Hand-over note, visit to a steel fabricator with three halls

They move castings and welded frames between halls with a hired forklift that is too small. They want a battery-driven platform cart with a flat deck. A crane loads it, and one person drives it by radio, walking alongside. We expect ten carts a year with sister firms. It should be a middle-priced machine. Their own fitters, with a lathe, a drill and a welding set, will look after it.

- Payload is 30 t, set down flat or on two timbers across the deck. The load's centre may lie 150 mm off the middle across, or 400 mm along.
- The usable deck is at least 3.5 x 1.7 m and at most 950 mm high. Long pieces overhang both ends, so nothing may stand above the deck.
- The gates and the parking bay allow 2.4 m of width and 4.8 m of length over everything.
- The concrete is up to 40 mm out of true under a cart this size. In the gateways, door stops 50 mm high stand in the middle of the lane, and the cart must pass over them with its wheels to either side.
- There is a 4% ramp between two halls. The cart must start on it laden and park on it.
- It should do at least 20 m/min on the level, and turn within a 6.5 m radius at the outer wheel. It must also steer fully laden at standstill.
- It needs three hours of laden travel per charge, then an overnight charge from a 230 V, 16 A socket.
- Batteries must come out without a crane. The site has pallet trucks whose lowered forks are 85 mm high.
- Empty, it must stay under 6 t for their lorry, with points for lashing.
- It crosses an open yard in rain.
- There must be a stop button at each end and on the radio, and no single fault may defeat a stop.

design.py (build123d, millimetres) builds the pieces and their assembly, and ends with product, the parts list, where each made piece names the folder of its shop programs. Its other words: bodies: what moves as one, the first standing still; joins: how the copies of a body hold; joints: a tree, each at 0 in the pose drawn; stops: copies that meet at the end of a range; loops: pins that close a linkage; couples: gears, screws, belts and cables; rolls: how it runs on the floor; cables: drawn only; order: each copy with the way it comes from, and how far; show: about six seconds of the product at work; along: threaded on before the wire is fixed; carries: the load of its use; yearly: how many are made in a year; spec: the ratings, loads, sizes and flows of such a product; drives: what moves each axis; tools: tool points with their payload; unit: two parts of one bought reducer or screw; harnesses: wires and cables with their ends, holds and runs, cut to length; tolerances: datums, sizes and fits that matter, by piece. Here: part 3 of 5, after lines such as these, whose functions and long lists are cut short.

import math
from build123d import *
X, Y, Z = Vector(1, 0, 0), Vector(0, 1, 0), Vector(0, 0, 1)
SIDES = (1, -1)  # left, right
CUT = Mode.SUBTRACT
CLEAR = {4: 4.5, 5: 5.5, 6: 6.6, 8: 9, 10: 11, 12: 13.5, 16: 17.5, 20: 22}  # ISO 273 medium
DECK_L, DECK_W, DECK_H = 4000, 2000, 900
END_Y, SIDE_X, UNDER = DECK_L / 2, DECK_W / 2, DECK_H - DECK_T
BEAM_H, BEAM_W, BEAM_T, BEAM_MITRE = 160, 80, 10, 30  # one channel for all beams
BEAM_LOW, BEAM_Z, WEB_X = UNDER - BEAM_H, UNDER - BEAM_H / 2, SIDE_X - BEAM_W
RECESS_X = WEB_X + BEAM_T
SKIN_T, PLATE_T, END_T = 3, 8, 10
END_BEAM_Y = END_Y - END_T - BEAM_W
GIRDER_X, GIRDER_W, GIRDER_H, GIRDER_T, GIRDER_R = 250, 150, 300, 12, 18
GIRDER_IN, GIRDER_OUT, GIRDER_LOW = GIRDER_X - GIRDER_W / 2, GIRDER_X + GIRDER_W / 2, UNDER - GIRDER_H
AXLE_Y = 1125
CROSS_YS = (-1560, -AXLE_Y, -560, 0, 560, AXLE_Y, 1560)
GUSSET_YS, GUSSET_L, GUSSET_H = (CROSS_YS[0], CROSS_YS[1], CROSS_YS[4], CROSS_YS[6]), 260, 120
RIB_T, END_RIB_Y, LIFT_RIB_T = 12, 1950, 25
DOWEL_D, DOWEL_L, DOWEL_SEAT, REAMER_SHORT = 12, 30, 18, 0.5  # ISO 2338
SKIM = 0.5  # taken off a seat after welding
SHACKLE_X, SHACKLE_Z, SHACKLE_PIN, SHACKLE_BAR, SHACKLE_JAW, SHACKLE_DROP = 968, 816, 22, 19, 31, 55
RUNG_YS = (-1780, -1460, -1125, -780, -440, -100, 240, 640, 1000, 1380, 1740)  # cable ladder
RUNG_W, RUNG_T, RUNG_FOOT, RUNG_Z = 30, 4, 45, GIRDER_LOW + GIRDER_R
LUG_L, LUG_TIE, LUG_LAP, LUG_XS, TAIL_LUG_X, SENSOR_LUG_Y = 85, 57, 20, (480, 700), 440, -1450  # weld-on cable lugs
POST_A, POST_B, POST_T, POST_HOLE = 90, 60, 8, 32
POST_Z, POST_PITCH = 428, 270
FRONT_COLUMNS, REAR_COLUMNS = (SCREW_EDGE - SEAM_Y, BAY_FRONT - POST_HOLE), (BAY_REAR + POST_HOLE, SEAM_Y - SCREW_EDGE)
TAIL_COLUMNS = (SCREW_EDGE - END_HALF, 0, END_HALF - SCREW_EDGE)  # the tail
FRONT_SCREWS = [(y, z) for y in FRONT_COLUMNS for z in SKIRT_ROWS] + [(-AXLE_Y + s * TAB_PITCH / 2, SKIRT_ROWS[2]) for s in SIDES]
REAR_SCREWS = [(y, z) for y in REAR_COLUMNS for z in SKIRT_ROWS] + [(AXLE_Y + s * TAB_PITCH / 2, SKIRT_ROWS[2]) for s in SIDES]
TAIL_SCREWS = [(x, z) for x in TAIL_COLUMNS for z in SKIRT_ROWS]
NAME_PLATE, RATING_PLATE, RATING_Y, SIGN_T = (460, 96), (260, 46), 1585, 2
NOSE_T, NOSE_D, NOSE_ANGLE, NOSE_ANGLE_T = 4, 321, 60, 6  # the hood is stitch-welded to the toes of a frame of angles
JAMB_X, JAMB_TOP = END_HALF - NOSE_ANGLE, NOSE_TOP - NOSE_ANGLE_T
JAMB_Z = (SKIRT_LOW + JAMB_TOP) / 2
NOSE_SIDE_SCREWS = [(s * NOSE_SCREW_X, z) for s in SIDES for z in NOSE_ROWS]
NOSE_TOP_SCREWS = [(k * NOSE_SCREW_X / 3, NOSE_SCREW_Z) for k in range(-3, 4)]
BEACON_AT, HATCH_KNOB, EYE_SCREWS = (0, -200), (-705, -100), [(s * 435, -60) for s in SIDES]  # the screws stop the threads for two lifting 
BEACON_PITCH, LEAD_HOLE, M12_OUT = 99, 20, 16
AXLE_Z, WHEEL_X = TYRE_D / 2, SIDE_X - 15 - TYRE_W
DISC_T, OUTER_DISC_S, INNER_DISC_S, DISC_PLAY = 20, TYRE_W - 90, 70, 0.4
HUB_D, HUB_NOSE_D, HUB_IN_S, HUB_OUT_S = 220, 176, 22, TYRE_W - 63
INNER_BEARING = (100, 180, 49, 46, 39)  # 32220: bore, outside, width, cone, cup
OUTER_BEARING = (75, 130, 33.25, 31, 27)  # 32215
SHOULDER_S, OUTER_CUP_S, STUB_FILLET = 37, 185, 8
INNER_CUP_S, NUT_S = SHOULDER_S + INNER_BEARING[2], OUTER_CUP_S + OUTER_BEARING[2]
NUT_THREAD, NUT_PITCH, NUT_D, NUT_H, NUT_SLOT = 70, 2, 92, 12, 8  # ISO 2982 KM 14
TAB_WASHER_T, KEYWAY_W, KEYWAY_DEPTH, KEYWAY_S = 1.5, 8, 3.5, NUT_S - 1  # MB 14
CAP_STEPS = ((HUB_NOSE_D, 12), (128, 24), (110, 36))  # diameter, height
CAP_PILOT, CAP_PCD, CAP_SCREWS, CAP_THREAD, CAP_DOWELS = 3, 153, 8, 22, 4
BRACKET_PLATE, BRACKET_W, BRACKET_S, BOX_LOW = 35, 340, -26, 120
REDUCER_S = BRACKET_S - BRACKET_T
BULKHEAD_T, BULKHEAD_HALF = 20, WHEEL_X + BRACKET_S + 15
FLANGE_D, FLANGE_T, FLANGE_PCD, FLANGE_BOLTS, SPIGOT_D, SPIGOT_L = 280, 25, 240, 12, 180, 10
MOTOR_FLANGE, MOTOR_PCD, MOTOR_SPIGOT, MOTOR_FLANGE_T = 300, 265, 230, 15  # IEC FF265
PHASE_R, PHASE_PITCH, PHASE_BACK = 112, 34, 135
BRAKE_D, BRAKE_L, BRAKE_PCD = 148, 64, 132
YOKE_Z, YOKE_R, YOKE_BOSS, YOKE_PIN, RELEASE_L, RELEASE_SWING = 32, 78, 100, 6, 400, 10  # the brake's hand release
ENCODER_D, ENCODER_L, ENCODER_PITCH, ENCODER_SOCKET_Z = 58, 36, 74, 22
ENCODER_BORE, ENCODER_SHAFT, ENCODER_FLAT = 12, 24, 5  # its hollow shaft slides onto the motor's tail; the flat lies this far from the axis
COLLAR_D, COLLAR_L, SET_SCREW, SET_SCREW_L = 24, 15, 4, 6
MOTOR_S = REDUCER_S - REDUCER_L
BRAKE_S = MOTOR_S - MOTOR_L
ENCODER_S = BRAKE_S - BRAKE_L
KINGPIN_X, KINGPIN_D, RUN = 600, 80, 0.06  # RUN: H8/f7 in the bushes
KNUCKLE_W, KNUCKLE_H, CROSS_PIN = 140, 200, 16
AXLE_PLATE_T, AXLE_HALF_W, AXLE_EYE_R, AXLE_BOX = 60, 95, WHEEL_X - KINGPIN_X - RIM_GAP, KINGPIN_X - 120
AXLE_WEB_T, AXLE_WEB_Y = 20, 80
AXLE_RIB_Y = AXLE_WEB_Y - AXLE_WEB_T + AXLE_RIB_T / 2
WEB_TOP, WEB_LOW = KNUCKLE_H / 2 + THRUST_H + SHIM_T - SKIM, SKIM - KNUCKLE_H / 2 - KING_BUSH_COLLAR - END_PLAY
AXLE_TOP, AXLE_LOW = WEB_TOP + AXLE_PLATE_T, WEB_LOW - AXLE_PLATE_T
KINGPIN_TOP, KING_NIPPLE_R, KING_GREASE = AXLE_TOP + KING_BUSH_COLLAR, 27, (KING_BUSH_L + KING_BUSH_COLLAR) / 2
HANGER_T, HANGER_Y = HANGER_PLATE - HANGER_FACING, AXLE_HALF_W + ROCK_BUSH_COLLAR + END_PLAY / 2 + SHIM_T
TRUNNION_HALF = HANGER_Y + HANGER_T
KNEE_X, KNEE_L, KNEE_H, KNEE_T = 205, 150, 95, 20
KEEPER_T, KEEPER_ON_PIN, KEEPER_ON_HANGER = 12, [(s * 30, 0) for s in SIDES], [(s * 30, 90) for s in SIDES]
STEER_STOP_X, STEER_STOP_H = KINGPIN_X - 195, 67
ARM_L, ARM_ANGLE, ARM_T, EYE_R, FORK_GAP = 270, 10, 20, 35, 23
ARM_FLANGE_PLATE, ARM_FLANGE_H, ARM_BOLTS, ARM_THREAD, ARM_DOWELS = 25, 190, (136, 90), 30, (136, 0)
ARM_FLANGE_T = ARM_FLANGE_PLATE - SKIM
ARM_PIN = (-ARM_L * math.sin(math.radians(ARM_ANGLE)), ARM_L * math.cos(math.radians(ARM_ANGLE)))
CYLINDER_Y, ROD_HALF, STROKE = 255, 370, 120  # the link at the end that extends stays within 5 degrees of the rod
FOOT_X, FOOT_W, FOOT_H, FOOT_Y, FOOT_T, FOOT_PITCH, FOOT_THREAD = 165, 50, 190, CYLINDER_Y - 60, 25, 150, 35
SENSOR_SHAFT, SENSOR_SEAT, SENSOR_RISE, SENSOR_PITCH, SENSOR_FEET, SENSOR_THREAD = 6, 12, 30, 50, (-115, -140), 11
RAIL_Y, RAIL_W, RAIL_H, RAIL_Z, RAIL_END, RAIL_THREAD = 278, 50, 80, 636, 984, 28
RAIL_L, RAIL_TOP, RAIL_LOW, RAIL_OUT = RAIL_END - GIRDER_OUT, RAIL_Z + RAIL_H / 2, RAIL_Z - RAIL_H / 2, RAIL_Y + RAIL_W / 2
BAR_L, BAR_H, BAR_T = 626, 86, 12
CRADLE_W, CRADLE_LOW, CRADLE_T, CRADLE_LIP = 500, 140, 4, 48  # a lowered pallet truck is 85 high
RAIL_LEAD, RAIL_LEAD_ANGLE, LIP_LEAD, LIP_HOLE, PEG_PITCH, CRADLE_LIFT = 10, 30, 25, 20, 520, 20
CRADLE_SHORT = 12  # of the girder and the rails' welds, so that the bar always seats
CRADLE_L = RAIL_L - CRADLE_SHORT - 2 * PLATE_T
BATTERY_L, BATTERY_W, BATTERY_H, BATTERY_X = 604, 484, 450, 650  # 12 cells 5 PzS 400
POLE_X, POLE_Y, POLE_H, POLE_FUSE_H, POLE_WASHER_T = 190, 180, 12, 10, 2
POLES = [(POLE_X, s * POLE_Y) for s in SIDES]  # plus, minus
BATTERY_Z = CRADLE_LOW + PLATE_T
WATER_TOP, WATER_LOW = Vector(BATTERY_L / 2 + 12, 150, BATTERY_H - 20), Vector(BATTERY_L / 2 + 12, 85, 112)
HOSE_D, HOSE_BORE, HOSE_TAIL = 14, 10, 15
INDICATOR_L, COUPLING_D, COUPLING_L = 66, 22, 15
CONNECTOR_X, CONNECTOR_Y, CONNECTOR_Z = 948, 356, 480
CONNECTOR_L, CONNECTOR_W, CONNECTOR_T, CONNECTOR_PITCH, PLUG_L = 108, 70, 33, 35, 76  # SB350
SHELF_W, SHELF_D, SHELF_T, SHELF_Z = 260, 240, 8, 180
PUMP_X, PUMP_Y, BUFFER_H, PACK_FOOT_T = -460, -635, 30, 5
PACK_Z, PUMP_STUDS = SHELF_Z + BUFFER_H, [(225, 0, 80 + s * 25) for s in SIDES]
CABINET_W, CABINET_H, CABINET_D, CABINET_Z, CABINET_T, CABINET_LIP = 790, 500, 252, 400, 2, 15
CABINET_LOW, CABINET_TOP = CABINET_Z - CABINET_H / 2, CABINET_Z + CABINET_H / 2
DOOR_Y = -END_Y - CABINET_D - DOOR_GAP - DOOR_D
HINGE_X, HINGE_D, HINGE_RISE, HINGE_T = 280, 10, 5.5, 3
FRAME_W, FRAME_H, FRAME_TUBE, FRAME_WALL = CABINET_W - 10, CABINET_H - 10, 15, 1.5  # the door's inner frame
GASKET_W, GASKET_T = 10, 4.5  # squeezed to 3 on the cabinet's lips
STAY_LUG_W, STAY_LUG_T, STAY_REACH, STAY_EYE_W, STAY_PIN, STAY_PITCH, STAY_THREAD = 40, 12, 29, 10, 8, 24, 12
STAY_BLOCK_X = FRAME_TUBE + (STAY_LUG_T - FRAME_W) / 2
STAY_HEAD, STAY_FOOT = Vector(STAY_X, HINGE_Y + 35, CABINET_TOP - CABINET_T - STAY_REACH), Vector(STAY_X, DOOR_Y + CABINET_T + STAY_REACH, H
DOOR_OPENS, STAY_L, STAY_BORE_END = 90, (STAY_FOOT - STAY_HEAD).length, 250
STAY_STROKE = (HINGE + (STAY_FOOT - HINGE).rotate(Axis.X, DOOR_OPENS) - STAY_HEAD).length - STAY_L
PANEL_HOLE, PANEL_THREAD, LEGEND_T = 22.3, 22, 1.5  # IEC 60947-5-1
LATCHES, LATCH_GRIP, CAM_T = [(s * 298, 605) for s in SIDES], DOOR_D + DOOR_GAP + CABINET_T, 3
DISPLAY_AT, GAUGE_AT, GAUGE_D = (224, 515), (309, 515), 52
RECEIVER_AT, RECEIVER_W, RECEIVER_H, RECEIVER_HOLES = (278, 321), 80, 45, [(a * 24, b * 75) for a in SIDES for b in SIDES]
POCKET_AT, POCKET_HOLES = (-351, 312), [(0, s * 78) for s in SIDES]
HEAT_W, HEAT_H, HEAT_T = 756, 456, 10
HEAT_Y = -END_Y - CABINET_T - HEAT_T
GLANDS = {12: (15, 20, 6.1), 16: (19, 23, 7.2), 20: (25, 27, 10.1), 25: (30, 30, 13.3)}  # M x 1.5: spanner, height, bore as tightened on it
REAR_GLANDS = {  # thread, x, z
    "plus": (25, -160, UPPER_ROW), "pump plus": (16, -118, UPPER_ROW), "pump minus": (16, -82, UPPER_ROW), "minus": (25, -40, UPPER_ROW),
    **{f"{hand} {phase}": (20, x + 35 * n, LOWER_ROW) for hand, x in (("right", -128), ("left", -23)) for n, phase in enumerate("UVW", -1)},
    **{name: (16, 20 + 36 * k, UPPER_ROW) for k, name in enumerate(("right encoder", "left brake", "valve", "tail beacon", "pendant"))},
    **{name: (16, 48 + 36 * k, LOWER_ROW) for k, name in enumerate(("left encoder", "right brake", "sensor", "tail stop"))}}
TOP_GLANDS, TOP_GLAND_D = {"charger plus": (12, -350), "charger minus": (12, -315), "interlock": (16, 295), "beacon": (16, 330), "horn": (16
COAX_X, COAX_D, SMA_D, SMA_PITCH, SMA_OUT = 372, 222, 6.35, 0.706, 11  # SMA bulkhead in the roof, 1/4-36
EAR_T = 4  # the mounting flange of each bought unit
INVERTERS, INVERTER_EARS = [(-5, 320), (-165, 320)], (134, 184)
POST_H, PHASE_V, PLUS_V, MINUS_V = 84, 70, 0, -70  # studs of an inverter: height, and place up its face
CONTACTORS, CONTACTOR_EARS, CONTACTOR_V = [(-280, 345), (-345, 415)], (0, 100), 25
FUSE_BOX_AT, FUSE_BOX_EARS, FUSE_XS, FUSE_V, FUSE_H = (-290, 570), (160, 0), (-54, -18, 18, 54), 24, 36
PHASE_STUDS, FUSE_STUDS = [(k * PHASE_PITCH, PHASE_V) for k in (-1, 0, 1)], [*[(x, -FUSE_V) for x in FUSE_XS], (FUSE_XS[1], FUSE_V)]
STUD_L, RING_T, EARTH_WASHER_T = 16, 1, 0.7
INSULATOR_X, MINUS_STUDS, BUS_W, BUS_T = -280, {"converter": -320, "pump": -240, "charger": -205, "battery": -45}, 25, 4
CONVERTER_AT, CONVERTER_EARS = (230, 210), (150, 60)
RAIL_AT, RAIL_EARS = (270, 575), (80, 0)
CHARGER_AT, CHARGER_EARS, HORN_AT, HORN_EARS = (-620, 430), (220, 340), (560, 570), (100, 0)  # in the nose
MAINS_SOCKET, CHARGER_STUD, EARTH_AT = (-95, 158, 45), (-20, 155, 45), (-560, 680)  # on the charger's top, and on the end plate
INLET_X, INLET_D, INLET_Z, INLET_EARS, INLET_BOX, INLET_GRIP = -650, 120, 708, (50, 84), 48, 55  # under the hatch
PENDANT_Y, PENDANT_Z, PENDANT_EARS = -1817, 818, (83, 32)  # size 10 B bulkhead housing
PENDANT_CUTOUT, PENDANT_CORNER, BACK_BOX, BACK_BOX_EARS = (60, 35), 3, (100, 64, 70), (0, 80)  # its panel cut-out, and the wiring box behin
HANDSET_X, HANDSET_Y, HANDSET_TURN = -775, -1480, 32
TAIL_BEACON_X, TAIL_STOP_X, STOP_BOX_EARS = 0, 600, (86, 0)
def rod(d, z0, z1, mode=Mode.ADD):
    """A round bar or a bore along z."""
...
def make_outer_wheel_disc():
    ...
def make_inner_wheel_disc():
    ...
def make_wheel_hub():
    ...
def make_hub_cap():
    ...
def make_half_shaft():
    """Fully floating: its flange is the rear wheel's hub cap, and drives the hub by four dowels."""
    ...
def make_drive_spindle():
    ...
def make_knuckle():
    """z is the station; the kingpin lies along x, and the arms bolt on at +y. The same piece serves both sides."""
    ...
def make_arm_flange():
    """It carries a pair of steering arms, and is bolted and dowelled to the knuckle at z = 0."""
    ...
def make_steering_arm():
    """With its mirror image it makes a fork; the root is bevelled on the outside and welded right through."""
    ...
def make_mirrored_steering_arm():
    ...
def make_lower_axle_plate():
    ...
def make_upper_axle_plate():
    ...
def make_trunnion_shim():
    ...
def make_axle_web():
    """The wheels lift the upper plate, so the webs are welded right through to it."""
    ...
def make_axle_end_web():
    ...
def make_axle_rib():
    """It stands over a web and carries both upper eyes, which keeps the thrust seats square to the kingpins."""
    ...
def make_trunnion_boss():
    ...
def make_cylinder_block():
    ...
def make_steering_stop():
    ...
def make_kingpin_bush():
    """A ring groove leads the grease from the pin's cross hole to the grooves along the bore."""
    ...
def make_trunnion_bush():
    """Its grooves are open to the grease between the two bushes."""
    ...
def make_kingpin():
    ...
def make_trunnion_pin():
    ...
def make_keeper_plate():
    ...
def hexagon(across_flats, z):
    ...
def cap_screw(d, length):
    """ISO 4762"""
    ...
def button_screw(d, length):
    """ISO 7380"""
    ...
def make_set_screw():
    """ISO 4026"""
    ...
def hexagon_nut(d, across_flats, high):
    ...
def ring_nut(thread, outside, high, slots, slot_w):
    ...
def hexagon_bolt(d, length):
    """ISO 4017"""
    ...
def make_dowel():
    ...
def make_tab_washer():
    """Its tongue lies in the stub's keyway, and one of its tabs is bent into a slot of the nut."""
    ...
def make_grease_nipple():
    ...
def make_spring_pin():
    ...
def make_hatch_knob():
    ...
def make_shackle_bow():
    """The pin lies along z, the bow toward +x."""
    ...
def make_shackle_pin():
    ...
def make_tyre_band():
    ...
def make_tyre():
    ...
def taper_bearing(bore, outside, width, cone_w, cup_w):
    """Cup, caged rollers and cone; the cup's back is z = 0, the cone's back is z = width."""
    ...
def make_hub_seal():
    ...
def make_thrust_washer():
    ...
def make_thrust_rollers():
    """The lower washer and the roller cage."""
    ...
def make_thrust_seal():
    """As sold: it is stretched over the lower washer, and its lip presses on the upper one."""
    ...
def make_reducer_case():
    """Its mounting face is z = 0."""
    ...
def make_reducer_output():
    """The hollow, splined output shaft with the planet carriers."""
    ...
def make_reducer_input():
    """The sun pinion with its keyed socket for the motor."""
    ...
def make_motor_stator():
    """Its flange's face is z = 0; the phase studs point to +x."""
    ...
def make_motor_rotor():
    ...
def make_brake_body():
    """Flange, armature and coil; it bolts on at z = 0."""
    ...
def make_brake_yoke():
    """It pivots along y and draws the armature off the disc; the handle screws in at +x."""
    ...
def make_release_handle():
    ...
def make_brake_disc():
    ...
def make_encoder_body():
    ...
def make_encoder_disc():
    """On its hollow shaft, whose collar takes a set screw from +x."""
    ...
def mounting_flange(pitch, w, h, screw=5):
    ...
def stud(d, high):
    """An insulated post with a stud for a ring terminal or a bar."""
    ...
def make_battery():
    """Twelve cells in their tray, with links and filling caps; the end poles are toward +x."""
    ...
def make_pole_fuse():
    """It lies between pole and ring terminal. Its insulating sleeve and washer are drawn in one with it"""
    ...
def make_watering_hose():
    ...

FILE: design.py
def make_flow_indicator():
    with BuildPart() as indicator:
        rod(HOSE_D, -INDICATOR_L, 0)
        rod(HOSE_BORE, 0, HOSE_TAIL)
        with Locations(at(0, 0, -28, X)):
            Cylinder(19, 20)
    return indicator.part


def make_water_coupling():
    """One above the flow indicator and one below it."""
    with BuildPart() as sleeve:
        rod(COUPLING_D, 0, COUPLING_L)
        chamfer(sleeve.edges().filter_by(GeomType.CIRCLE), 1.5)
        Hole(HOSE_D / 2)
    return sleeve.part


def make_battery_connector():
    """The fixed half; its mouth is toward +y."""
    with BuildPart() as housing:
        add(rounded_plate(CONNECTOR_W, CONNECTOR_L, 3, CONNECTOR_T))
        with Locations(*ears((CONNECTOR_PITCH, 0))):
            rod(CLEAR[5], 0, EAR_T, CUT)
            rod(10, EAR_T, CONNECTOR_T, CUT)
    return housing.part


def make_battery_plug():
    with BuildPart() as housing:
        with Locations((0, (CONNECTOR_L + PLUG_L) / 2)):
            add(rounded_plate(CONNECTOR_W, PLUG_L, 3, CONNECTOR_T))
    return housing.part


def make_inverter():
    with BuildPart() as inverter:
        add(mounting_flange(INVERTER_EARS, 150, 200))
        add(rounded_plate(146, 168, 10, POST_H - 12))
        with Locations(*PHASE_STUDS, (0, PLUS_V), (0, MINUS_V)):
            stud(8, POST_H)
        with Locations(*ears((0, 70), (52, 0))):
            block(22, 22, 0, POST_H)  # sockets for encoder and bus
    return inverter.part


def make_contactor():
    with BuildPart() as contactor:
        add(mounting_flange(CONTACTOR_EARS, 30, 114))
        rod(46, 0, 45)
        block(50, 80, 45, POST_H - 8)
        with Locations(*[(0, s * CONTACTOR_V, 50) for s in SIDES]):
            stud(8, POST_H - 50)
    return contactor.part


def make_fuse_box():
    with BuildPart() as box:
        add(mounting_flange(FUSE_BOX_EARS, 174, 30))
        add(rounded_plate(140, 76, 5, FUSE_H - 8))
        with Locations(*FUSE_STUDS):
            stud(8, FUSE_H)
        with Locations(*[(x, 0) for x in FUSE_XS]):
            block(16, 22, 0, FUSE_H)  # fuse links
    return box.part


def make_bus_insulator():
    with BuildPart() as post:
        extrude(hexagon(28, 0), amount=POST_H - 8)
        stud(8, POST_H)
        rod(8, -9, 0)
    return post.part


def make_converter():
    with BuildPart() as converter:
        add(mounting_flange(CONVERTER_EARS, 164, 76))
        block(132, 76, 0, 36)
        with GridLocations(12, 0, 9, 1):
            block(3, 76, 36, 46)
    return converter.part


def make_din_rail():
    """EN 60715, 35 x 7.5"""
    with BuildPart() as rail:
        block(100, 27, 0, 7.5)
        block(100, 35, 6.5, 7.5)
        block(100, 25, 1, 7.5, CUT)
        with Locations(*ears(RAIL_EARS)):
            Hole(CLEAR[4] / 2)
    return rail.part


def make_safety_relay():
    with BuildPart() as relay:
        block(22.5, 99, 3, 90)
        block(22.5, 56, 90, 114)
        block(22.5, 35.1, 6.45, 7.5, CUT)
        block(22.5, 34, 3, 7.5, CUT)  # its foot catches behind the rail's edges
    return relay.part


def make_charger():
    with BuildPart() as charger:
        add(mounting_flange(CHARGER_EARS, 250, 360))
        add(rounded_plate(250, 310, 10, 90))
        with GridLocations(20, 0, 11, 1):
            block(4, 280, 90, 110)
        with Locations(at(*MAINS_SOCKET, Y)):
            block(40, 32, -5, 0)  # C20
        with Locations(at(*CHARGER_STUD, Y)):
            rod(6, 0, STUD_L)  # earth
    return charger.part


def make_mains_inlet():
    """IEC 60309-2, 16 A 2P+E: the shroud stands free on its box, with earth pin and key toward +x and the cord grip toward -x."""
    mouth = INLET_BOX + 37
    with BuildPart() as inlet:
        add(mounting_flange(INLET_EARS, 66, 98))
        add(rounded_plate(66, 66, 6, INLET_BOX))
        with Locations(at(0, 0, INLET_BOX / 2, -X)):
            rod(22, 0, INLET_GRIP)
        rod(43.5, INLET_BOX, mouth)
        with Locations((43.5 / 2, 0)):
            rod(6, INLET_BOX, mouth)
        rod(37.9, INLET_BOX, mouth, CUT)
        for place, d in zip(circle_of(17.5, 3), (7, 5, 5)):
            with Locations(place):
                rod(d, INLET_BOX, mouth - 1)
    return inlet.part


def make_inlet_cap():
    with BuildPart() as cap:
        rod(56, INLET_BOX, INLET_BOX + 42)
        fillet(cap.edges().sort_by(Axis.Z)[-1], 3)
        rod(49.6, INLET_BOX, INLET_BOX + 37, CUT)
    return cap.part


def make_horn():
    with BuildPart() as horn:
        add(mounting_flange(HORN_EARS, 114, 24))
        revolve(half_section((0, 0), (60, 0), (60, 24), (84, 34), (84, 44), (70, 44), (20, 38), (0, 38)), Axis.Z)
    return horn.part


def gland(thread):
    spanner, high, bore = GLANDS[thread]
    with BuildPart() as body:
        revolve(half_section((0, -8), (thread, -8), (thread, 0), (spanner - 2, 0), (spanner - 2, 0.8 * high), (bore + 3, high), (0, high)), Axis.Z)
        extrude(hexagon(spanner, 0), amount=0.22 * high)
        extrude(hexagon(spanner, 0.3 * high), amount=0.36 * high)
        Hole(bore / 2)
    return body.part


def make_tie_mount():
    """The cable lies along x."""
    with BuildPart() as mount:
        add(rounded_plate(28, 28, 2, 2))
        block(14, 10, 2, 6)
        block(8, 10, 2, 4.5, CUT)
    return mount.part


def make_antenna():
    with BuildPart() as puck:
        rod(48, 0, 15)
        fillet(puck.edges().sort_by(Axis.Z)[-1], 6)
        rod(16, -12, 0)
    return puck.part


def make_coax_bulkhead():
    with BuildPart() as adapter:
        extrude(hexagon(9.5, 0), amount=2)
        rod(SMA_D, -SMA_OUT, SMA_OUT)
    return adapter.part


def panel_device(*front):
    """A one-piece 22 mm device: its front outline, and a barrel with the terminals at its end."""
    with BuildPart() as device:
        revolve(half_section((0, -42), (20, -42), (20, -20), (PANEL_THREAD, -19), (PANEL_THREAD, 0), *front), Axis.Z)
    return device.part


def make_signal_lamp():
    return panel_device((29, 0), (29, 4), (26, 5), (25, 11), (20, 13), (0, 13))


def make_reset_button():
    return panel_device((29.5, 0), (29.5, 9), (25, 11), (23, 11), (23, 10), (0, 10))


def make_stop_button():
    return panel_device((29.5, 0), (29.5, 6), (20, 8), (20, 13), (30, 14), (30, 20), (22, 24), (0, 25))


def make_key_switch():
    with BuildPart() as switch:
        add(panel_device((30, 0), (30, 7.5), (27, 9), (19, 9), (18, 10.5), (0, 10.5)))
        block(2, 8, 10, 24)
        with BuildSketch(Plane.YZ):
            with Locations((0, 32)):
                RectangleRounded(24, 20, 7)
            with Locations((0, 37)):
                Circle(2.5, mode=CUT)
            with Locations((-31, 37)):  # the spare key hangs on a ring
                RectangleRounded(20, 22, 7)
                Rectangle(36, 8, align=(Align.MAX, Align.CENTER))
        extrude(amount=1, both=True)
        with Locations((0, -14, 37)):
            Torus(12, 0.9)
    return switch.part


def make_legend_carrier():
    with BuildPart() as carrier:
        with BuildSketch():
            with Locations((0, 9)):
                RectangleRounded(32, 50, 2)
            Circle(PANEL_HOLE / 2, mode=CUT)
            with Locations((0, 23.5)):
                Rectangle(25, 14, mode=CUT)
        extrude(amount=LEGEND_T)
    return carrier.part


def make_display():
    with BuildPart() as display:
        add(rounded_plate(88, 86, 4, 8))
        with Locations((0, 13)):
            block(60, 46, 7, 8, CUT)  # screen
        with Locations(*[(x, -22) for x in (-32, -19, 19, 32)]):
            block(9, 10, 8, 9)
        with Locations((0, -26)):
            rod(22, 8, 9.5)
        rod(PANEL_THREAD, -20, 0)
    return display.part


def make_battery_gauge():
    with BuildPart() as gauge:
        revolve(half_section((0, -40), (GAUGE_D - 2, -40), (GAUGE_D, -20), (GAUGE_D, 0), (66, 0), (66, 3), (62, 6), (52, 6), (50, 4), (0, 4)), Axis.Z)
        block(28, 9, 3.5, 4, CUT)  # hour counter
    return gauge.part


def make_latch_housing():
    with BuildPart() as housing:
        add(rounded_plate(42, 36, 3, 4))
        rod(PANEL_THREAD, 0.1 - LATCH_GRIP, 0)
        Hole(12.1 / 2)
        rod(18.2, -4, 4, CUT)
    return housing.part


def make_latch_insert():
    with BuildPart() as insert:
        block(8, 8, -LATCH_GRIP - CAM_T + 0.2, -LATCH_GRIP)
        rod(12, -LATCH_GRIP, 0)
        rod(18, -4, 3)
        block(3, 12, 0, 3, CUT)
        rod(5, -LATCH_GRIP - CAM_T, 12 - LATCH_GRIP, CUT)
    return insert.part

def make_latch_cam():
    """Drawn shut: the tongue points to +y, behind the cabinet's lip."""
    with BuildPart() as cam:
        with BuildSketch(Plane.XY.offset(-LATCH_GRIP)):
            SlotCenterPoint((0, 15), (0, 30), 18)
        extrude(amount=-CAM_T - 1)
        with BuildSketch(Plane.XZ.offset(-14)):  # ramps draw the door in on its gasket
            Polygon((2, -LATCH_GRIP), (10, -LATCH_GRIP - 3), (10, -LATCH_GRIP), align=None)
            mirror(about=Plane.YZ)
        extrude(amount=-30, mode=CUT)
        with BuildSketch(Plane.YZ):
            Polygon((36, -LATCH_GRIP), (40, -LATCH_GRIP - 3), (40, -LATCH_GRIP), align=None)
        extrude(amount=10, both=True, mode=CUT)
        block(8.05, 8.05, -LATCH_GRIP - CAM_T, 0, CUT)
        Hole(CLEAR[5] / 2)
    return cam.part


def make_door_gasket():
    with BuildPart() as tape:
        block(FRAME_W, FRAME_H, 0, GASKET_T)
        block(FRAME_W - 2 * GASKET_W, FRAME_H - 2 * GASKET_W, 0, GASKET_T, CUT)
    return tape.part


def stay_eye(z):
    with Locations(at(0, 0, z, X)):
        Cylinder(8, STAY_EYE_W - 0.2)
        Hole((STAY_PIN + 0.1) / 2)


def make_stay_tube():
    with BuildPart() as tube:
        rod(7, 0, 22)
        rod(15, 22, STAY_BORE_END + 14)
        rod(12, STAY_BORE_END - STAY_STROKE - 14, STAY_BORE_END, CUT)
        rod(6.1, STAY_BORE_END, STAY_L, CUT)
        stay_eye(0)
    return tube.part


def make_stay_rod():
    piston = STAY_BORE_END - STAY_STROKE
    with BuildPart() as plunger:
        rod(11.9, piston - 10, piston)
        rod(6, piston, STAY_L)
        stay_eye(STAY_L)
    return plunger.part


def make_stay_screw():
    """ISO 7379"""
    with BuildPart() as screw:
        rod(6, -11, 0)
        rod(STAY_PIN, 0, STAY_EYE_W)
        rod(13, STAY_EYE_W, STAY_EYE_W + 5.5)
        extrude(hexagon(4, STAY_EYE_W + 5.5), amount=-3.3, mode=CUT)
    return screw.part


def make_hinge_pin():
    with BuildPart() as pin:
        rod(5, -30, 30)
        chamfer(pin.edges().filter_by(GeomType.CIRCLE), 0.6)
    return pin.part


def make_fixed_hinge_leaf():
    """The pin lies along z, the cabinet's floor is at +y and the door toward -x."""
    with BuildPart() as leaf:
        rod(HINGE_D, -30, 30)
        with Locations((12, HINGE_RISE - HINGE_T / 2)):
            block(24, HINGE_T, -30, 30)
        block(HINGE_D + 5, 2 * HINGE_D, -15.5, 15.5, CUT)
        Hole(5 / 2)
    return leaf.part


def make_door_hinge_leaf():
    with BuildPart() as leaf:
        rod(HINGE_D, -15, 15)
        with Locations((-9, HINGE_RISE - HINGE_T / 2)):
            block(18, HINGE_T, -15, 15)
        Hole(5.1 / 2)
    return leaf.part


def make_radio_receiver():
    with BuildPart() as receiver:
        add(rounded_plate(RECEIVER_W, 170, 8, RECEIVER_H))
        with Locations(*RECEIVER_HOLES):
            rod(4, 0, 9, CUT)
    return receiver.part


def make_drawing_pocket():
    with BuildPart() as pocket:
        with Locations((-110, 0)):
            add(rounded_plate(240, 190, 6, 18))
        with Locations((-120, 10)):
            block(200, 190, 2, 16, CUT)
        with Locations(*POCKET_HOLES):
            rod(4, 0, 9, CUT)
    return pocket.part


def make_beacon_base():
    with BuildPart() as base:
        revolve(half_section((0, 0), (86, 0), (84, 22), (74, 26), (0, 26)), Axis.Z)
        rod(12, -M12_OUT, 0)  # M12 socket
    return base.part


def make_beacon_lens():
    with BuildPart() as lens:
        with BuildSketch(Plane.XZ):
            with BuildLine():
                Polyline((0, 78), (0, 26), (35, 26))
                Spline((35, 26), (24, 54), (0, 78), tangents=((-0.2, 1), (-1, 0.3)))
            make_face()
        revolve(axis=Axis.Z)
    return lens.part


def make_beacon_guard():
    with BuildPart() as guard:
        rod(112, 0, EAR_T)
        rod(86, 0, EAR_T, CUT)
        for turn in (45, 135, 225, 315):
            with BuildSketch(Plane.XZ.rotated((0, 0, turn))):
                with BuildLine():
                    ThreePointArc((51, 2), (39, 50), (3, 86))
                trace(line_width=6)
            extrude(amount=3, both=True)
        rod(16, 82, 91)
        with Locations(*ears((BEACON_PITCH, 0))):
            Hole(CLEAR[5] / 2)
    return guard.part


def make_tail_beacon_base():
    with BuildPart() as base:
        add(mounting_flange((BEACON_PITCH, 0), 112, 24))
        rod(80, 0, 16)
        rod(12, -M12_OUT, 0)  # M12 socket
    return base.part


def make_tail_beacon_lens():
    """Low enough to stay inside the tail beam."""
    with BuildPart() as lens:
        rod(74, 16, 50)
        fillet(lens.edges().sort_by(Axis.Z)[-1], 16)
    return lens.part


def make_stop_box():
    with BuildPart() as box:
        add(mounting_flange(STOP_BOX_EARS, 100, 24))
        add(rounded_plate(68, 68, 6, 50))
        rod(12, -M12_OUT, 0)  # M12 socket
    return box.part


def make_stop_mushroom():
    with BuildPart() as head:
        revolve(half_section((0, 50), (28, 50), (28, 58), (20, 60), (20, 65), (40, 66), (40, 73), (30, 78), (0, 79)), Axis.Z)
    return head.part


def make_pendant_socket():
    """A bulkhead housing with its lid folded up, toward +y."""
    with BuildPart() as socket:
        add(mounting_flange(PENDANT_EARS, 94, 44, 4))
        add(rounded_plate(73, 43, 4, 28))
        with Locations((0, 33)):
            block(66, 24, 16, 26)
        with Locations((0, 44)):
            block(70, 10, 16, 62)
    return socket.part


def make_pendant_back_box():
    """It covers the socket's cut-out from behind, and holds the slack of its cores."""
    w, h, deep = BACK_BOX
    with BuildPart() as box:
        add(mounting_flange(BACK_BOX_EARS, 24, 94))
        add(rounded_plate(w, h, 6, deep))
        block(w - 8, h - 8, 0, deep - 8, CUT)
        Hole(16 / 2)
    return box.part


def make_socket_lever():
    with BuildPart() as lever:
        with BuildSketch(Plane.YZ):
            Polygon((8, 12), (8, 40), (-12, 40), (-32, 62), (-42, 56), (-22, 12), align=None)
        extrude(amount=37.8, both=True)
        with Locations((0, 10)):
            block(73, 76, 0, 70, CUT)
    return lever.part


def make_bridging_plug():
    """A side-entry hood, its entry stopped; it closes the stop circuit while no pendant is in."""
    with BuildPart() as hood:
        with Locations((0, 0, 28)):
            add(rounded_plate(73, 43, 4, 52))
        fillet(hood.edges().group_by(Axis.Z)[-1], 3)
        with Locations(at(0, 0, 60, -X)):
            rod(30, 0, 62)
            rod(22, 0, 74)
    return hood.part


def make_handset():
    """A belly-box transmitter, long along y; two horns guard its sticks."""
    with BuildPart() as case:
        for z, w, length in ((0, 88, 150), (95, 112, 180), (145, 116, 184)):
            with BuildSketch(Plane.XY.offset(z)):
                RectangleRounded(w, length, 16)
        loft(ruled=True)
        with BuildSketch(Plane.XZ) as end:
            Polygon((-60, 0), (60, 0), (60, 143), (22, 143), (10, 102), (-14, 102), (-32, 130), (-60, 130), align=None)
            fillet(end.vertices().filter_by_position(Axis.Y, 100, 150), 13)
        extrude(amount=100, both=True, mode=Mode.INTERSECT)
        with Locations((0, -92)):
            block(40, 44, 0, 40, CUT)  # battery slot
        with Locations((30, -92)):
            block(16, 24, 82, 106, CUT)  # well of the side button
    return case.part


def make_handset_sticks():
    with BuildPart() as sticks:
        with Locations((-2, 0)):
            block(8, 130, 102, 105)
            with Locations(*ears((0, 110))):
                rod(8, 102, 118)
                rod(20, 116, 132)
    return sticks.part


def make_handset_strap():
    """A belt on edge, from the handset's lower horn down to the deck, about the handset's origin."""
    way = Plane((-48, -56, 0)).rotated((0, 0, 12))
    with BuildPart() as strap:
        with BuildSketch(Plane(way.origin, x_dir=way.x_dir, z_dir=-way.y_dir)):
            Polygon((-30, 82), (-30, 122), (-265, 8), (-265, 0), (-195, 0), align=None)
        extrude(amount=2, both=True)
        with Locations(way.location * Pos(-18, 0)):
            block(40, 44, 80, 122)  # clip
        add(make_handset(), mode=CUT)
    return strap.part


# Places

CORNERS = [(s, y) for y in (-AXLE_Y, AXLE_Y) for s in SIDES]  # front left, front right, rear left, rear right
CRADLE_X = (GIRDER_OUT + CRADLE_SHORT + RAIL_END) / 2
LINK_PINS = [(s * x, y) for x, y in ((ROD_HALF, CYLINDER_Y), (KINGPIN_X + ARM_PIN[0], ARM_PIN[1])) for s in SIDES]
BUS_POSTS = [(x, INVERTERS[0][1] + v) for v, last in ((PLUS_V, CONTACTORS[0][0]), (MINUS_V, INSULATOR_X)) for x in (INVERTERS[0][0], INVERTERS[1][0], last)]
CONTACTOR_POSTS = [(x, z - s * CONTACTOR_V) for x, z in CONTACTORS for s in SIDES]
NOSE = Pos(0, -END_Y, 0)
HANDSET = Location((HANDSET_X, HANDSET_Y, DECK_H), (0, 0, HANDSET_TURN))
PENDANT = at(RECESS_X, PENDANT_Y, PENDANT_Z, X)


def on_wheel(side, y, station, way=1):
    return at(side * (WHEEL_X + station), y, AXLE_Z, way * side * X, Z)


def on_stub(side, y, station):
    """As on the wheel, but with y pointing aft on both sides."""
    return at(side * (WHEEL_X + station), y, AXLE_Z, side * X, -side * Z)


def on_axle(x, y, z, axis=Z, across=None):
    return at(x, y - AXLE_Y, z + AXLE_Z, axis, across)


def on_slope(place, rise=0):
    return NOSE * SLOPE.location * Pos(*place, rise)


def under_slope(place):
    return on_slope(place, -NOSE_T) * Rot(180, 0, 0)


def on_plate(place, rise=0):
    return at(place[0], HEAT_Y - rise, place[1], -Y)


def on_door(place, rise=0):
    return at(place[0], DOOR_Y - rise, place[1], -Y)


def in_door(place):
    return at(place[0], DOOR_Y + CABINET_T, place[1], Y, -X)


def on_tail(x):
    return at(x, END_BEAM_Y + BEAM_T, BEAM_Z, Y)


def on_battery(side):
    return at(side * BATTERY_X, 0, BATTERY_Z, Z, side * X)


def on_connector(side):
    return at(side * CONNECTOR_X, CONNECTOR_Y, CONNECTOR_Z, side * X, side * Y)


def on_shackle(side, y):
    drop = math.radians(SHACKLE_DROP)
    return at(side * SHACKLE_X, y, SHACKLE_Z, Y, Vector(side * math.cos(drop), 0, -math.sin(drop)))


def post_at(screw, leg, inward):
    return at(*(Vector(*screw, POST_Z) - POST_HOLE * leg), leg.cross(inward), leg)


def glands_of(thread):
    return ([at(x, HEAT_Y + HEAT_T, z, Y) for size, x, z in REAR_GLANDS.values() if size == thread]
            + [at(x, -END_Y - TOP_GLAND_D, CABINET_TOP) for size, x in TOP_GLANDS.values() if size == thread])


def gland_nuts(thread):
    return [at(x, -END_Y - TOP_GLAND_D, CABINET_TOP - CABINET_T, -Z) for size, x in TOP_GLANDS.values() if size == thread]


def screws_of(place, pitch):
    return [place * Pos(*hole, EAR_T) for hole in ears(pitch)]


def copies(piece, places):
    return [place * piece for place in places]


BEACONS = [on_slope(BEACON_AT), on_tail(TAIL_BEACON_X)]
OPEN_TERMINALS = [  # of motors and pump; x is the way that the cable leaves
    *[at(s * (WHEEL_X + MOTOR_S - PHASE_BACK), AXLE_Y + u, AXLE_Z + PHASE_R, Z, -s * X) for s in SIDES for u, _ in PHASE_STUDS],
    *[at(PUMP_X + x, PUMP_Y + y, PACK_Z + z, X) for x, y, z in PUMP_STUDS]]
TERMINALS = [*[on_plate((x + u, z + v), POST_H) for x, z in INVERTERS for u, v in PHASE_STUDS], *[on_plate(p, POST_H) for p in CONTACTOR_POSTS[1:]],
             *[on_plate(FUSE_BOX_AT, FUSE_H) * Pos(*p) for p in FUSE_STUDS], *OPEN_TERMINALS]
LUG_OUT = LUG_TIE - LUG_LAP
LUGS = [  # what each is welded under, and its place
    *[(f"Battery rail-{k}", at(s * x, RAIL_OUT + LUG_OUT, RAIL_LOW, Z, Y)) for x in LUG_XS for k, s in enumerate(SIDES, 3)],
    *[("Front beam-1", at(x, LUG_OUT - END_BEAM_Y, BEAM_LOW, Z, Y)) for x in LUG_XS], ("Tail beam-1", at(TAIL_LUG_X, END_BEAM_Y - LUG_OUT, BEAM_LOW, Z, -Y)),
    *[(f"Girder-{k}", at(s * (GIRDER_OUT - GIRDER_R + LUG_OUT), y, GIRDER_LOW, Z, s * X)) for k, s, y in ((1, 1, SENSOR_LUG_Y), (2, -1, PUMP_Y))],
    *[(f"Girder-{k}", at(s * (GIRDER_IN + GIRDER_R - LUG_OUT), RAIL_OUT + LUG_OUT, GIRDER_LOW, Z, -s * X)) for k, s in enumerate(SIDES, 1)]]
TIE_MOUNTS = [  # what each sticks to, and its place
    *[("Heat plate-1", on_plate((x, z))) for z, xs in ((470, (90, -70, -200)), (190, (-230, -60, 100))) for x in xs],
    *[("Cabinet body-1", at(x, -END_Y - 100, CABINET_TOP)) for x in (-270, -60, 150)],
    ("Cabinet body-1", at(170, -END_Y - 220, CABINET_TOP)), ("Cabinet body-1", at(100, -END_Y - 170, CABINET_LOW + CABINET_T)),
    *[("Radio receiver-1", at(RECEIVER_AT[0], DOOR_Y + CABINET_T + RECEIVER_H, RECEIVER_AT[1] + v, Y, Z)) for v in (-55, 65)],
    ("Cabinet door-1", at(170, DOOR_Y + CABINET_T, 435, Y)),
    ("Cabinet side-1", at(CABINET_W / 2 - CABINET_T, -END_Y - COAX_D + 10, CABINET_Z, -X, Z)), ("Cabinet body-1", at(-60, -END_Y - 232, CABINET_TOP))]
SENSOR = on_axle(KINGPIN_X, 0, AXLE_TOP + SENSOR_RISE)
INLET, CHARGER, EARTH_STUD = at(INLET_X, -END_Y - INLET_D, INLET_Z), at(CHARGER_AT[0], -END_Y, CHARGER_AT[1], -Y), at(EARTH_AT[0], -END_Y, EARTH_AT[1], -Y)
EARTH_RINGS = [CHARGER * at(*CHARGER_STUD, Y), EARTH_STUD * Pos(0, 0, 1)]
PENDANT_BOX = at(WEB_X, PENDANT_Y, PENDANT_Z, -X)
PENDANT_GLAND, BULKHEAD = PENDANT_BOX * Pos(0, 0, BACK_BOX[2]), at(COAX_X, -END_Y - COAX_D, CABINET_TOP)
ARM_FLANGES = [on_axle(s * KINGPIN_X, KNUCKLE_W / 2, 0, Y, Z) for s in SIDES]
YOKES = [at(s * (WHEEL_X + BRAKE_S - YOKE_Z), AXLE_Y, AXLE_Z, X) for s in SIDES]
STAY = at(*STAY_HEAD, (STAY_FOOT - STAY_HEAD).normalized())
STAY_SEATS = [pivot - STAY_EYE_W / 2 * X for pivot in (STAY_HEAD, STAY_FOOT)]
STAY_BLOCK = Pos(STAY_BLOCK_X, STAY_HEAD.Y, CABINET_TOP - CABINET_T)

if __name__ == "__main__":
    inner_cup, inner_rollers, inner_cone = taper_bearing(*INNER_BEARING)
    outer_cup, outer_rollers, outer_cone = taper_bearing(*OUTER_BEARING)
    lamp, m5x12, m12x30, panel_nut = make_signal_lamp(), cap_screw(5, 12), cap_screw(12, 30), ring_nut(PANEL_THREAD, 28, 5, 6, 3)
    assembly = Compound(children=[
        at(0, 0, UNDER, Z, Y) * make_deck(),  # Deck-1
        at(WEB_X, 0, BEAM_Z, Y, Z) * make_left_edge_beam(),  # Left edge beam-1
        at(-WEB_X, 0, BEAM_Z, -Y, Z) * make_right_edge_beam(),  # Right edge beam-1
        at(0, -END_BEAM_Y, BEAM_Z, X, Z) * make_front_beam(),  # Front beam-1
        at(0, END_BEAM_Y, BEAM_Z, X, -Z) * make_tail_beam(),  # Tail beam-1
        *copies(make_girder(), [at(s * GIRDER_X, 0, UNDER - GIRDER_H / 2, -Y) for s in SIDES]),  # Girder
        *copies(make_inner_cross_member(), [at(0, y + BEAM_W / 2, BEAM_Z, X, Z) for y in CROSS_YS]),  # Inner cross member
        *copies(make_outer_cross_member(), [at(s * (WEB_X + GIRDER_OUT) / 2, y + BEAM_W / 2, BEAM_Z, X, Z) for y in CROSS_YS for s in SIDES]),  # Outer cross member
        *copies(make_gusset(), [at(s * GIRDER_OUT, y + BEAM_W / 4, BEAM_LOW, -s * Y, s * X) for y in GUSSET_YS for s in SIDES]),  # Gusset
        *copies(make_end_rib(), [at(s * RECESS_X, math.copysign(END_RIB_Y - RIB_T / 2, y), BEAM_Z, -s * Y, s * X) for s, y in CORNERS]),  # End rib
        *copies(make_lifting_rib(), [at(s * RECESS_X, y, BEAM_Z, -s * Y, s * X) for s, y in CORNERS]),  # Lifting rib
        at(0, END_T - END_Y, 0, -Y) * make_end_plate(),  # End plate-1
        *copies(make_left_corner_cover(), [at(s * SIDE_X, -s * END_Y, 0, Z, s * X) for s in SIDES]),  # Left corner cover
        *copies(make_right_corner_cover(), [at(-s * SIDE_X, -s * END_Y, 0, Z, s * X) for s in SIDES]),  # Right corner cover
        *copies(make_corner_filler(), [at(s * (SIDE_X - SKIN_T), math.copysign(END_Y - SKIN_T, y), BEAM_LOW - SKIN_T, Z, way) for (s, y), way in zip(CORNERS, (-Y, -X, X, Y))]),  # Corner filler
        *copies(make_skirt_post(), [post_at((s * (SIDE_X - SKIN_T), y), math.copysign(1, y) * Y, -s * X) for y in FRONT_COLUMNS + REAR_COLUMNS for s in SIDES]),  # Skirt post
        *copies(make_skirt_post(), [post_at((x, END_Y - SKIN_T), math.copysign(1, x) * X, -Y) for x in TAIL_COLUMNS]),  # Skirt post
        *copies(make_skirt_tab(), [at(s * (SIDE_X - SKIN_T), y, BEAM_LOW, -s * Y, -s * X) for s, y in CORNERS]),  # Skirt tab
        *copies(make_cable_rung(), [at(0, y, RUNG_Z) for y in RUNG_YS]),  # Cable rung
        *copies(make_cable_lug(), [place for _, place in LUGS]),  # Cable lug
        *copies(make_drive_bulkhead(), [at(0, AXLE_Y - s * (BRACKET_W + BULKHEAD_T) / 2, 0, -Y) for s in SIDES]),  # Drive bulkhead
        *copies(make_drive_bracket(), [on_wheel(s, AXLE_Y, REDUCER_S) for s in SIDES]),  # Drive bracket
        *copies(make_trunnion_hanger(), [on_axle(0, -s * HANGER_Y, 0, -s * Y, s * X) for s in SIDES]),  # Trunnion hanger
        *copies(make_hanger_knee(), [at(s * KNEE_X, e * TRUNNION_HALF - AXLE_Y, GIRDER_LOW, e * X, e * Y) for e in (-1, 1) for s in SIDES]),  # Hanger knee
        *copies(make_rock_stop(), [at(s * GIRDER_X, -AXLE_Y, GIRDER_LOW, -Z) for s in SIDES]),  # Rock stop
        *copies(make_battery_rail(), [at(s * RAIL_END, math.copysign(RAIL_Y, y), RAIL_Z, s * X, s * Y) for s, y in CORNERS]),  # Battery rail
        *copies(make_dowel(), [at(s * CRADLE_X + e * PEG_PITCH / 2, math.copysign(RAIL_Y, y), RAIL_TOP - DOWEL_SEAT) for s, y in CORNERS for e in SIDES]),  # Cradle peg
        *copies(make_rail_hanger(), [at(s * (WEB_X + 30), math.copysign(RAIL_OUT, y), (BEAM_LOW + RAIL_LOW + 10) / 2, math.copysign(1, y) * Y) for s, y in CORNERS]),  # Rail hanger
        *copies(make_connector_plate(), [at(x, CONNECTOR_Y, CONNECTOR_Z, X) for x in (CONNECTOR_X - PLATE_T, -CONNECTOR_X)]),  # Connector plate
        at(PUMP_X, PUMP_Y, SHELF_Z) * make_pump_shelf(),  # Pump shelf-1
        INLET * make_inlet_shelf(),  # Inlet shelf-1

        *copies(make_front_skirt(), [at(s * (SIDE_X - SKIN_T / 2), 0, 0, X) for s in SIDES]),  # Front skirt
        *copies(make_rear_skirt(), [at(s * (SIDE_X - SKIN_T / 2), 0, 0, X) for s in SIDES]),  # Rear skirt
        at(0, END_Y - SKIN_T / 2, 0, -Y) * make_tail_skirt(),  # Tail skirt-1
        *copies(button_screw(8, 12), [at(s * SIDE_X, y, z, s * X) for s in SIDES for y, z in FRONT_SCREWS + REAR_SCREWS] + [at(x, END_Y, z, Y) for x, z in TAIL_SCREWS]),  # Skirt screw
        *copies(make_name_plate(), [at(s * RECESS_X, 0, BEAM_Z, s * X) for s in SIDES]),  # Name plate
        *copies(make_rating_plate(), [at(s * RECESS_X, RATING_Y, BEAM_Z + 8, s * X) for s in SIDES]),  # Rating plate
        *copies(make_shackle_bow(), [on_shackle(s, y) for s, y in CORNERS]),  # Shackle bow
        *copies(make_shackle_pin(), [on_shackle(s, y) for s, y in CORNERS]),  # Shackle pin
        NOSE * make_nose_shell(),  # Nose shell-1
        NOSE * make_nose_top(),  # Nose top-1
        at(0, -END_Y, JAMB_TOP, X, Z) * make_nose_head(),  # Nose head-1
        at(-JAMB_X, -END_Y, JAMB_Z, Z, -X) * make_nose_jamb(),  # Nose jamb-1
        at(JAMB_X, -END_Y, JAMB_Z, -Z, X) * make_mirrored_nose_jamb(),  # Mirrored nose jamb-1
        *copies(button_screw(10, 16), [at(x, -END_Y - NOSE_ANGLE_T, z, -Y) for x, z in NOSE_SIDE_SCREWS + NOSE_TOP_SCREWS]),  # Nose screw
        on_slope((0, 0)) * make_charging_hatch(),  # Charging hatch-1
        on_slope(HATCH_KNOB, SKIN_T) * make_hatch_knob(),  # Hatch knob-1
        under_slope(HATCH_KNOB) * hexagon_nut(6, 11, 5),  # Weld nut M6-1
        *copies(hexagon_nut(5, 10, 4), [under_slope(p) for p in ears((BEACON_PITCH, 0), BEACON_AT)] + [SENSOR * at(*p, -SKIN_T, -Z) for p in ears((SENSOR_PITCH, 0))]),  # Weld nut M5
        INLET * make_mains_inlet(),  # Mains inlet-1
        INLET * make_inlet_cap(),  # Inlet cap-1
        *copies(m5x12, screws_of(INLET, INLET_EARS)),  # Inlet screw
        *copies(hexagon_nut(8, 14, 6.5), [under_slope(p) for p in EYE_SCREWS]),  # Weld nut M8
        *copies(button_screw(8, 12), [on_slope(p) for p in EYE_SCREWS]),  # Blanking screw
        BEACONS[0] * make_beacon_base(),  # Beacon base-1
        BEACONS[0] * make_beacon_lens(),  # Beacon lens-1
        BEACONS[0] * make_beacon_guard(),  # Beacon guard-1
        BEACONS[1] * make_tail_beacon_base(),  # Tail beacon base-1
        BEACONS[1] * make_tail_beacon_lens(),  # Tail beacon lens-1
        *copies(m5x12, [p for place in BEACONS for p in screws_of(place, (BEACON_PITCH, 0))]),  # Beacon screw
        on_tail(TAIL_STOP_X) * make_stop_box(),  # Emergency stop box-1
        on_tail(TAIL_STOP_X) * make_stop_mushroom(),  # Emergency stop mushroom-1
        *copies(m5x12, screws_of(on_tail(TAIL_STOP_X), STOP_BOX_EARS)),  # Box screw
        PENDANT * make_pendant_socket(),  # Pendant socket-1
        PENDANT_BOX * make_pendant_back_box(),  # Pendant back box-1
        *copies(m5x12, screws_of(PENDANT_BOX, BACK_BOX_EARS)),  # Back box screw
        PENDANT_GLAND * gland(16),  # Pendant gland-1
        PENDANT * make_socket_lever(),  # Socket lever-1
        PENDANT * make_bridging_plug(),  # Bridging plug-1
        *copies(cap_screw(4, 12), screws_of(PENDANT, PENDANT_EARS)),  # Socket screw
        HANDSET * make_handset(),  # Handset-1
        HANDSET * make_handset_sticks(),  # Handset sticks-1
        HANDSET * make_handset_strap(),  # Handset strap-1

        *copies(make_cradle_side(), [at(s * CRADLE_X, e * CRADLE_W / 2, 0, Z, e * X) for e in (-1, 1) for s in SIDES]),  # Cradle side
        *copies(make_cradle_floor(), [at(s * CRADLE_X, 0, CRADLE_LOW) for s in SIDES]),  # Cradle floor
        *copies(make_cradle_end(), [at(s * (CRADLE_X + e * (CRADLE_L + PLATE_T) / 2), 0, 0, X) for e in (-1, 1) for s in SIDES]),  # Cradle end
        *copies(make_bay_bar(), [at(s * RAIL_END, 0, RAIL_Z, s * X) for s in SIDES]),  # Bay bar
        *copies(hexagon_bolt(16, 35), [at(s * (RAIL_END + BAR_T), math.copysign(RAIL_Y, y), RAIL_Z, s * X) for s, y in CORNERS]),  # Bar bolt
        *copies(make_battery(), [on_battery(s) for s in SIDES]),  # Battery
        *copies(make_pole_fuse(), [on_battery(s) * Pos(*POLES[0], BATTERY_H + POLE_H - POLE_FUSE_H) for s in SIDES]),  # Pole fuse
        *copies(make_watering_hose(), [on_battery(s) for s in SIDES]),  # Watering hose
        *copies(make_flow_indicator(), [on_battery(s) * Pos(WATER_LOW) for s in SIDES]),  # Flow indicator
        *copies(make_water_coupling(), [on_battery(s) * Pos(WATER_LOW - drop * Z) for drop in (0, INDICATOR_L) for s in SIDES]),  # Water coupling
        *copies(make_battery_connector(), [on_connector(s) for s in SIDES]),  # Battery connector
        *copies(make_battery_plug(), [on_connector(s) for s in SIDES]),  # Battery plug
        *copies(m5x12, [p for s in SIDES for p in screws_of(on_connector(s), (CONNECTOR_PITCH, 0))]),  # Connector screw

        *copies(make_tyre(), [on_wheel(s, y, 0) for s, y in CORNERS]),  # Tyre
        *copies(make_tyre_band(), [on_wheel(s, y, 0) for s, y in CORNERS]),  # Tyre band
        *copies(make_wheel_rim(), [on_wheel(s, y, 0) for s, y in CORNERS]),  # Wheel rim
        *copies(make_outer_wheel_disc(), [on_wheel(s, y, OUTER_DISC_S) for s, y in CORNERS]),  # Outer wheel disc
        *copies(make_inner_wheel_disc(), [on_wheel(s, y, INNER_DISC_S) for s, y in CORNERS]),  # Inner wheel disc
        *copies(make_wheel_hub(), [on_wheel(s, y, 0) for s, y in CORNERS]),  # Wheel hub
        *copies(inner_cup, [on_wheel(s, y, INNER_CUP_S, -1) for s, y in CORNERS]),  # Inner bearing cup
        *copies(inner_rollers, [on_wheel(s, y, INNER_CUP_S, -1) for s, y in CORNERS]),  # Inner bearing rollers
        *copies(inner_cone, [on_wheel(s, y, INNER_CUP_S, -1) for s, y in CORNERS]),  # Inner bearing cone
        *copies(outer_cup, [on_wheel(s, y, OUTER_CUP_S) for s, y in CORNERS]),  # Outer bearing cup
        *copies(outer_rollers, [on_wheel(s, y, OUTER_CUP_S) for s, y in CORNERS]),  # Outer bearing rollers
        *copies(outer_cone, [on_wheel(s, y, OUTER_CUP_S) for s, y in CORNERS]),  # Outer bearing cone
        *copies(make_hub_seal(), [on_wheel(s, y, HUB_IN_S) for s, y in CORNERS]),  # Hub seal
        *copies(make_tab_washer(), [on_stub(s, y, NUT_S) for s, y in CORNERS]),  # Tab washer
        *copies(ring_nut(NUT_THREAD, NUT_D, NUT_H, 4, NUT_SLOT), [on_stub(s, y, NUT_S + TAB_WASHER_T) for s, y in CORNERS]),  # Hub lock nut
        *copies(make_hub_cap(), [on_wheel(s, -AXLE_Y, HUB_OUT_S) for s in SIDES]),  # Hub cap

        *copies(make_half_shaft(), [on_wheel(s, AXLE_Y, HUB_OUT_S) for s in SIDES]),  # Half shaft
        *copies(make_dowel(), [on_wheel(s, AXLE_Y, HUB_OUT_S - DOWEL_SEAT) * Pos(*p) for s in SIDES for p in HUB_DOWELS]),  # Drive dowel
        *copies(m12x30, [on_wheel(s, y, HUB_OUT_S + CAP_STEPS[0][1]) * Pos(*p) for s, y in CORNERS for p in circle_of(CAP_PCD, CAP_SCREWS)]),  # Cap screw
        *copies(make_grease_nipple(), [on_wheel(s, y, HUB_OUT_S + CAP_STEPS[-1][1]) for s, y in CORNERS]),  # Grease nipple

        *copies(make_drive_spindle(), [on_stub(s, AXLE_Y, 0) for s in SIDES]),  # Drive spindle
        *copies(cap_screw(20, 90), [on_wheel(s, AXLE_Y, BRACKET_S + FLANGE_T) * Pos(*p) for s in SIDES for p in circle_of(FLANGE_PCD, FLANGE_BOLTS)]),  # Spindle bolt
        *copies(make_reducer_case(), [on_wheel(s, AXLE_Y, REDUCER_S) for s in SIDES]),  # Reducer case
        *copies(make_reducer_output(), [on_wheel(s, AXLE_Y, REDUCER_S) for s in SIDES]),  # Reducer output
        *copies(make_reducer_input(), [on_wheel(s, AXLE_Y, REDUCER_S) for s in SIDES]),  # Reducer input
        *copies(make_motor_stator(), [on_wheel(s, AXLE_Y, MOTOR_S) for s in SIDES]),  # Motor stator
        *copies(make_motor_rotor(), [on_wheel(s, AXLE_Y, MOTOR_S) for s in SIDES]),  # Motor rotor
        *copies(m12x30, [on_wheel(s, AXLE_Y, MOTOR_S - MOTOR_FLANGE_T, -1) * Pos(*p) for s in SIDES for p in circle_of(MOTOR_PCD, 4, 45)]),  # Motor screw
        *copies(make_brake_body(), [on_wheel(s, AXLE_Y, BRAKE_S, -1) for s in SIDES]),  # Brake body
        *copies(make_brake_disc(), [on_wheel(s, AXLE_Y, BRAKE_S, -1) for s in SIDES]),  # Brake disc
        *copies(make_brake_yoke(), YOKES),  # Brake yoke
        *copies(make_release_handle(), [place * at(YOKE_BOSS, 0, 0, X) for place in YOKES]),  # Release handle
        *copies(cap_screw(6, 80), [on_wheel(s, AXLE_Y, ENCODER_S, -1) * Pos(*p) for s in SIDES for p in circle_of(BRAKE_PCD, 3, 60)]),  # Brake screw
        *copies(make_encoder_body(), [on_wheel(s, AXLE_Y, ENCODER_S, -1) for s in SIDES]),  # Encoder body
        *copies(make_encoder_disc(), [on_wheel(s, AXLE_Y, ENCODER_S, -1) for s in SIDES]),  # Encoder disc
        *copies(m5x12, [p for s in SIDES for p in screws_of(on_wheel(s, AXLE_Y, ENCODER_S, -1), (0, ENCODER_PITCH))]),  # Encoder screw
        *copies(make_set_screw(), [on_wheel(s, AXLE_Y, ENCODER_S, -1) * at(ENCODER_FLAT + SET_SCREW_L, 0, COLLAR_L / 2, X) for s in SIDES]),  # Set screw

        on_axle(0, 0, AXLE_LOW) * make_lower_axle_plate(),  # Lower axle plate-1
        on_axle(0, 0, WEB_TOP) * make_upper_axle_plate(),  # Upper axle plate-1
        *copies(make_axle_web(), [on_axle(0, -s * (AXLE_WEB_Y - AXLE_WEB_T / 2), 0, -s * Y, s * X) for s in SIDES]),  # Axle web
        *copies(make_axle_end_web(), [on_axle(s * (AXLE_BOX - AXLE_WEB_T), 0, 0, s * X, s * Y) for s in SIDES]),  # Axle end web
        *copies(make_axle_rib(), [on_axle(0, -s * AXLE_RIB_Y, AXLE_TOP, -s * Y, s * X) for s in SIDES]),  # Axle rib
        on_axle(0, 0, 0, Y) * make_trunnion_boss(),  # Trunnion boss-1
        *copies(make_cylinder_block(), [on_axle(s * FOOT_X, FOOT_Y, 0, Y) for s in SIDES]),  # Cylinder block
        *copies(make_steering_stop(), [on_axle(s * STEER_STOP_X, AXLE_WEB_Y, 0, Y) for s in SIDES]),  # Steering stop
        *copies(make_trunnion_bush(), [on_axle(0, -s * AXLE_HALF_W, 0, -s * Y) for s in SIDES]),  # Trunnion bush
        *copies(make_trunnion_shim(), [on_axle(0, -s * HANGER_Y, 0, s * Y) for s in SIDES]),  # Trunnion shim
        on_axle(0, 0, 0, -Y) * make_trunnion_pin(),  # Trunnion pin-1
        on_axle(0, -TRUNNION_HALF, 0, -Y) * make_keeper_plate(),  # Keeper plate-1
        *copies(m12x30, [on_axle(x, -TRUNNION_HALF - KEEPER_T, z, -Y) for x, z in KEEPER_ON_PIN + KEEPER_ON_HANGER]),  # Keeper screw
        *copies(make_kingpin_bush(), [on_axle(s * KINGPIN_X, 0, z) for z in (WEB_LOW - SKIM, AXLE_TOP) for s in SIDES]),  # Kingpin bush
        *copies(make_knuckle(), [on_stub(s, -AXLE_Y, 0) for s in SIDES]),  # Knuckle
        *copies(make_arm_flange(), ARM_FLANGES),  # Arm flange
        *copies(make_steering_arm(), [on_axle(s * KINGPIN_X, 0, s * (FORK_GAP + ARM_T) / 2, s * Z, s * X) for s in SIDES]),  # Steering arm
        *copies(make_mirrored_steering_arm(), [on_axle(s * KINGPIN_X, 0, -s * (FORK_GAP + ARM_T) / 2, s * Z, s * X) for s in SIDES]),  # Mirrored steering arm
        *copies(make_dowel(), [place * Pos(*p, -DOWEL_SEAT) for place in ARM_FLANGES for p in ears(ARM_DOWELS)]),  # Arm dowel
        *copies(cap_screw(20, 50), [place * Pos(*p, ARM_FLANGE_T) for place in ARM_FLANGES for p in ears(ARM_BOLTS)]),  # Arm bolt
        *copies(make_kingpin(), [on_axle(s * KINGPIN_X, 0, 0, Z, -X) for s in SIDES]),  # Kingpin
        *copies(make_spring_pin(), [on_axle(s * KINGPIN_X, 0, 0, Y) for s in SIDES]),  # Spring pin
        *copies(make_grease_nipple(), [on_axle(s * KINGPIN_X, KING_NIPPLE_R, z, way) for z, way in ((KINGPIN_TOP, Z), (AXLE_LOW, -Z)) for s in SIDES]),  # Grease nipple
        on_axle(0, -TRUNNION_HALF, 0, -Y) * make_grease_nipple(),  # Grease nipple-9
        *copies(make_thrust_rollers(), [on_axle(s * KINGPIN_X, 0, KNUCKLE_H / 2) for s in SIDES]),  # Thrust bearing rollers
        *copies(make_thrust_washer(), [on_axle(s * KINGPIN_X, 0, KNUCKLE_H / 2) for s in SIDES]),  # Thrust bearing washer
        *copies(make_thrust_seal(), [on_axle(s * KINGPIN_X, 0, KNUCKLE_H / 2) for s in SIDES]),  # Thrust seal
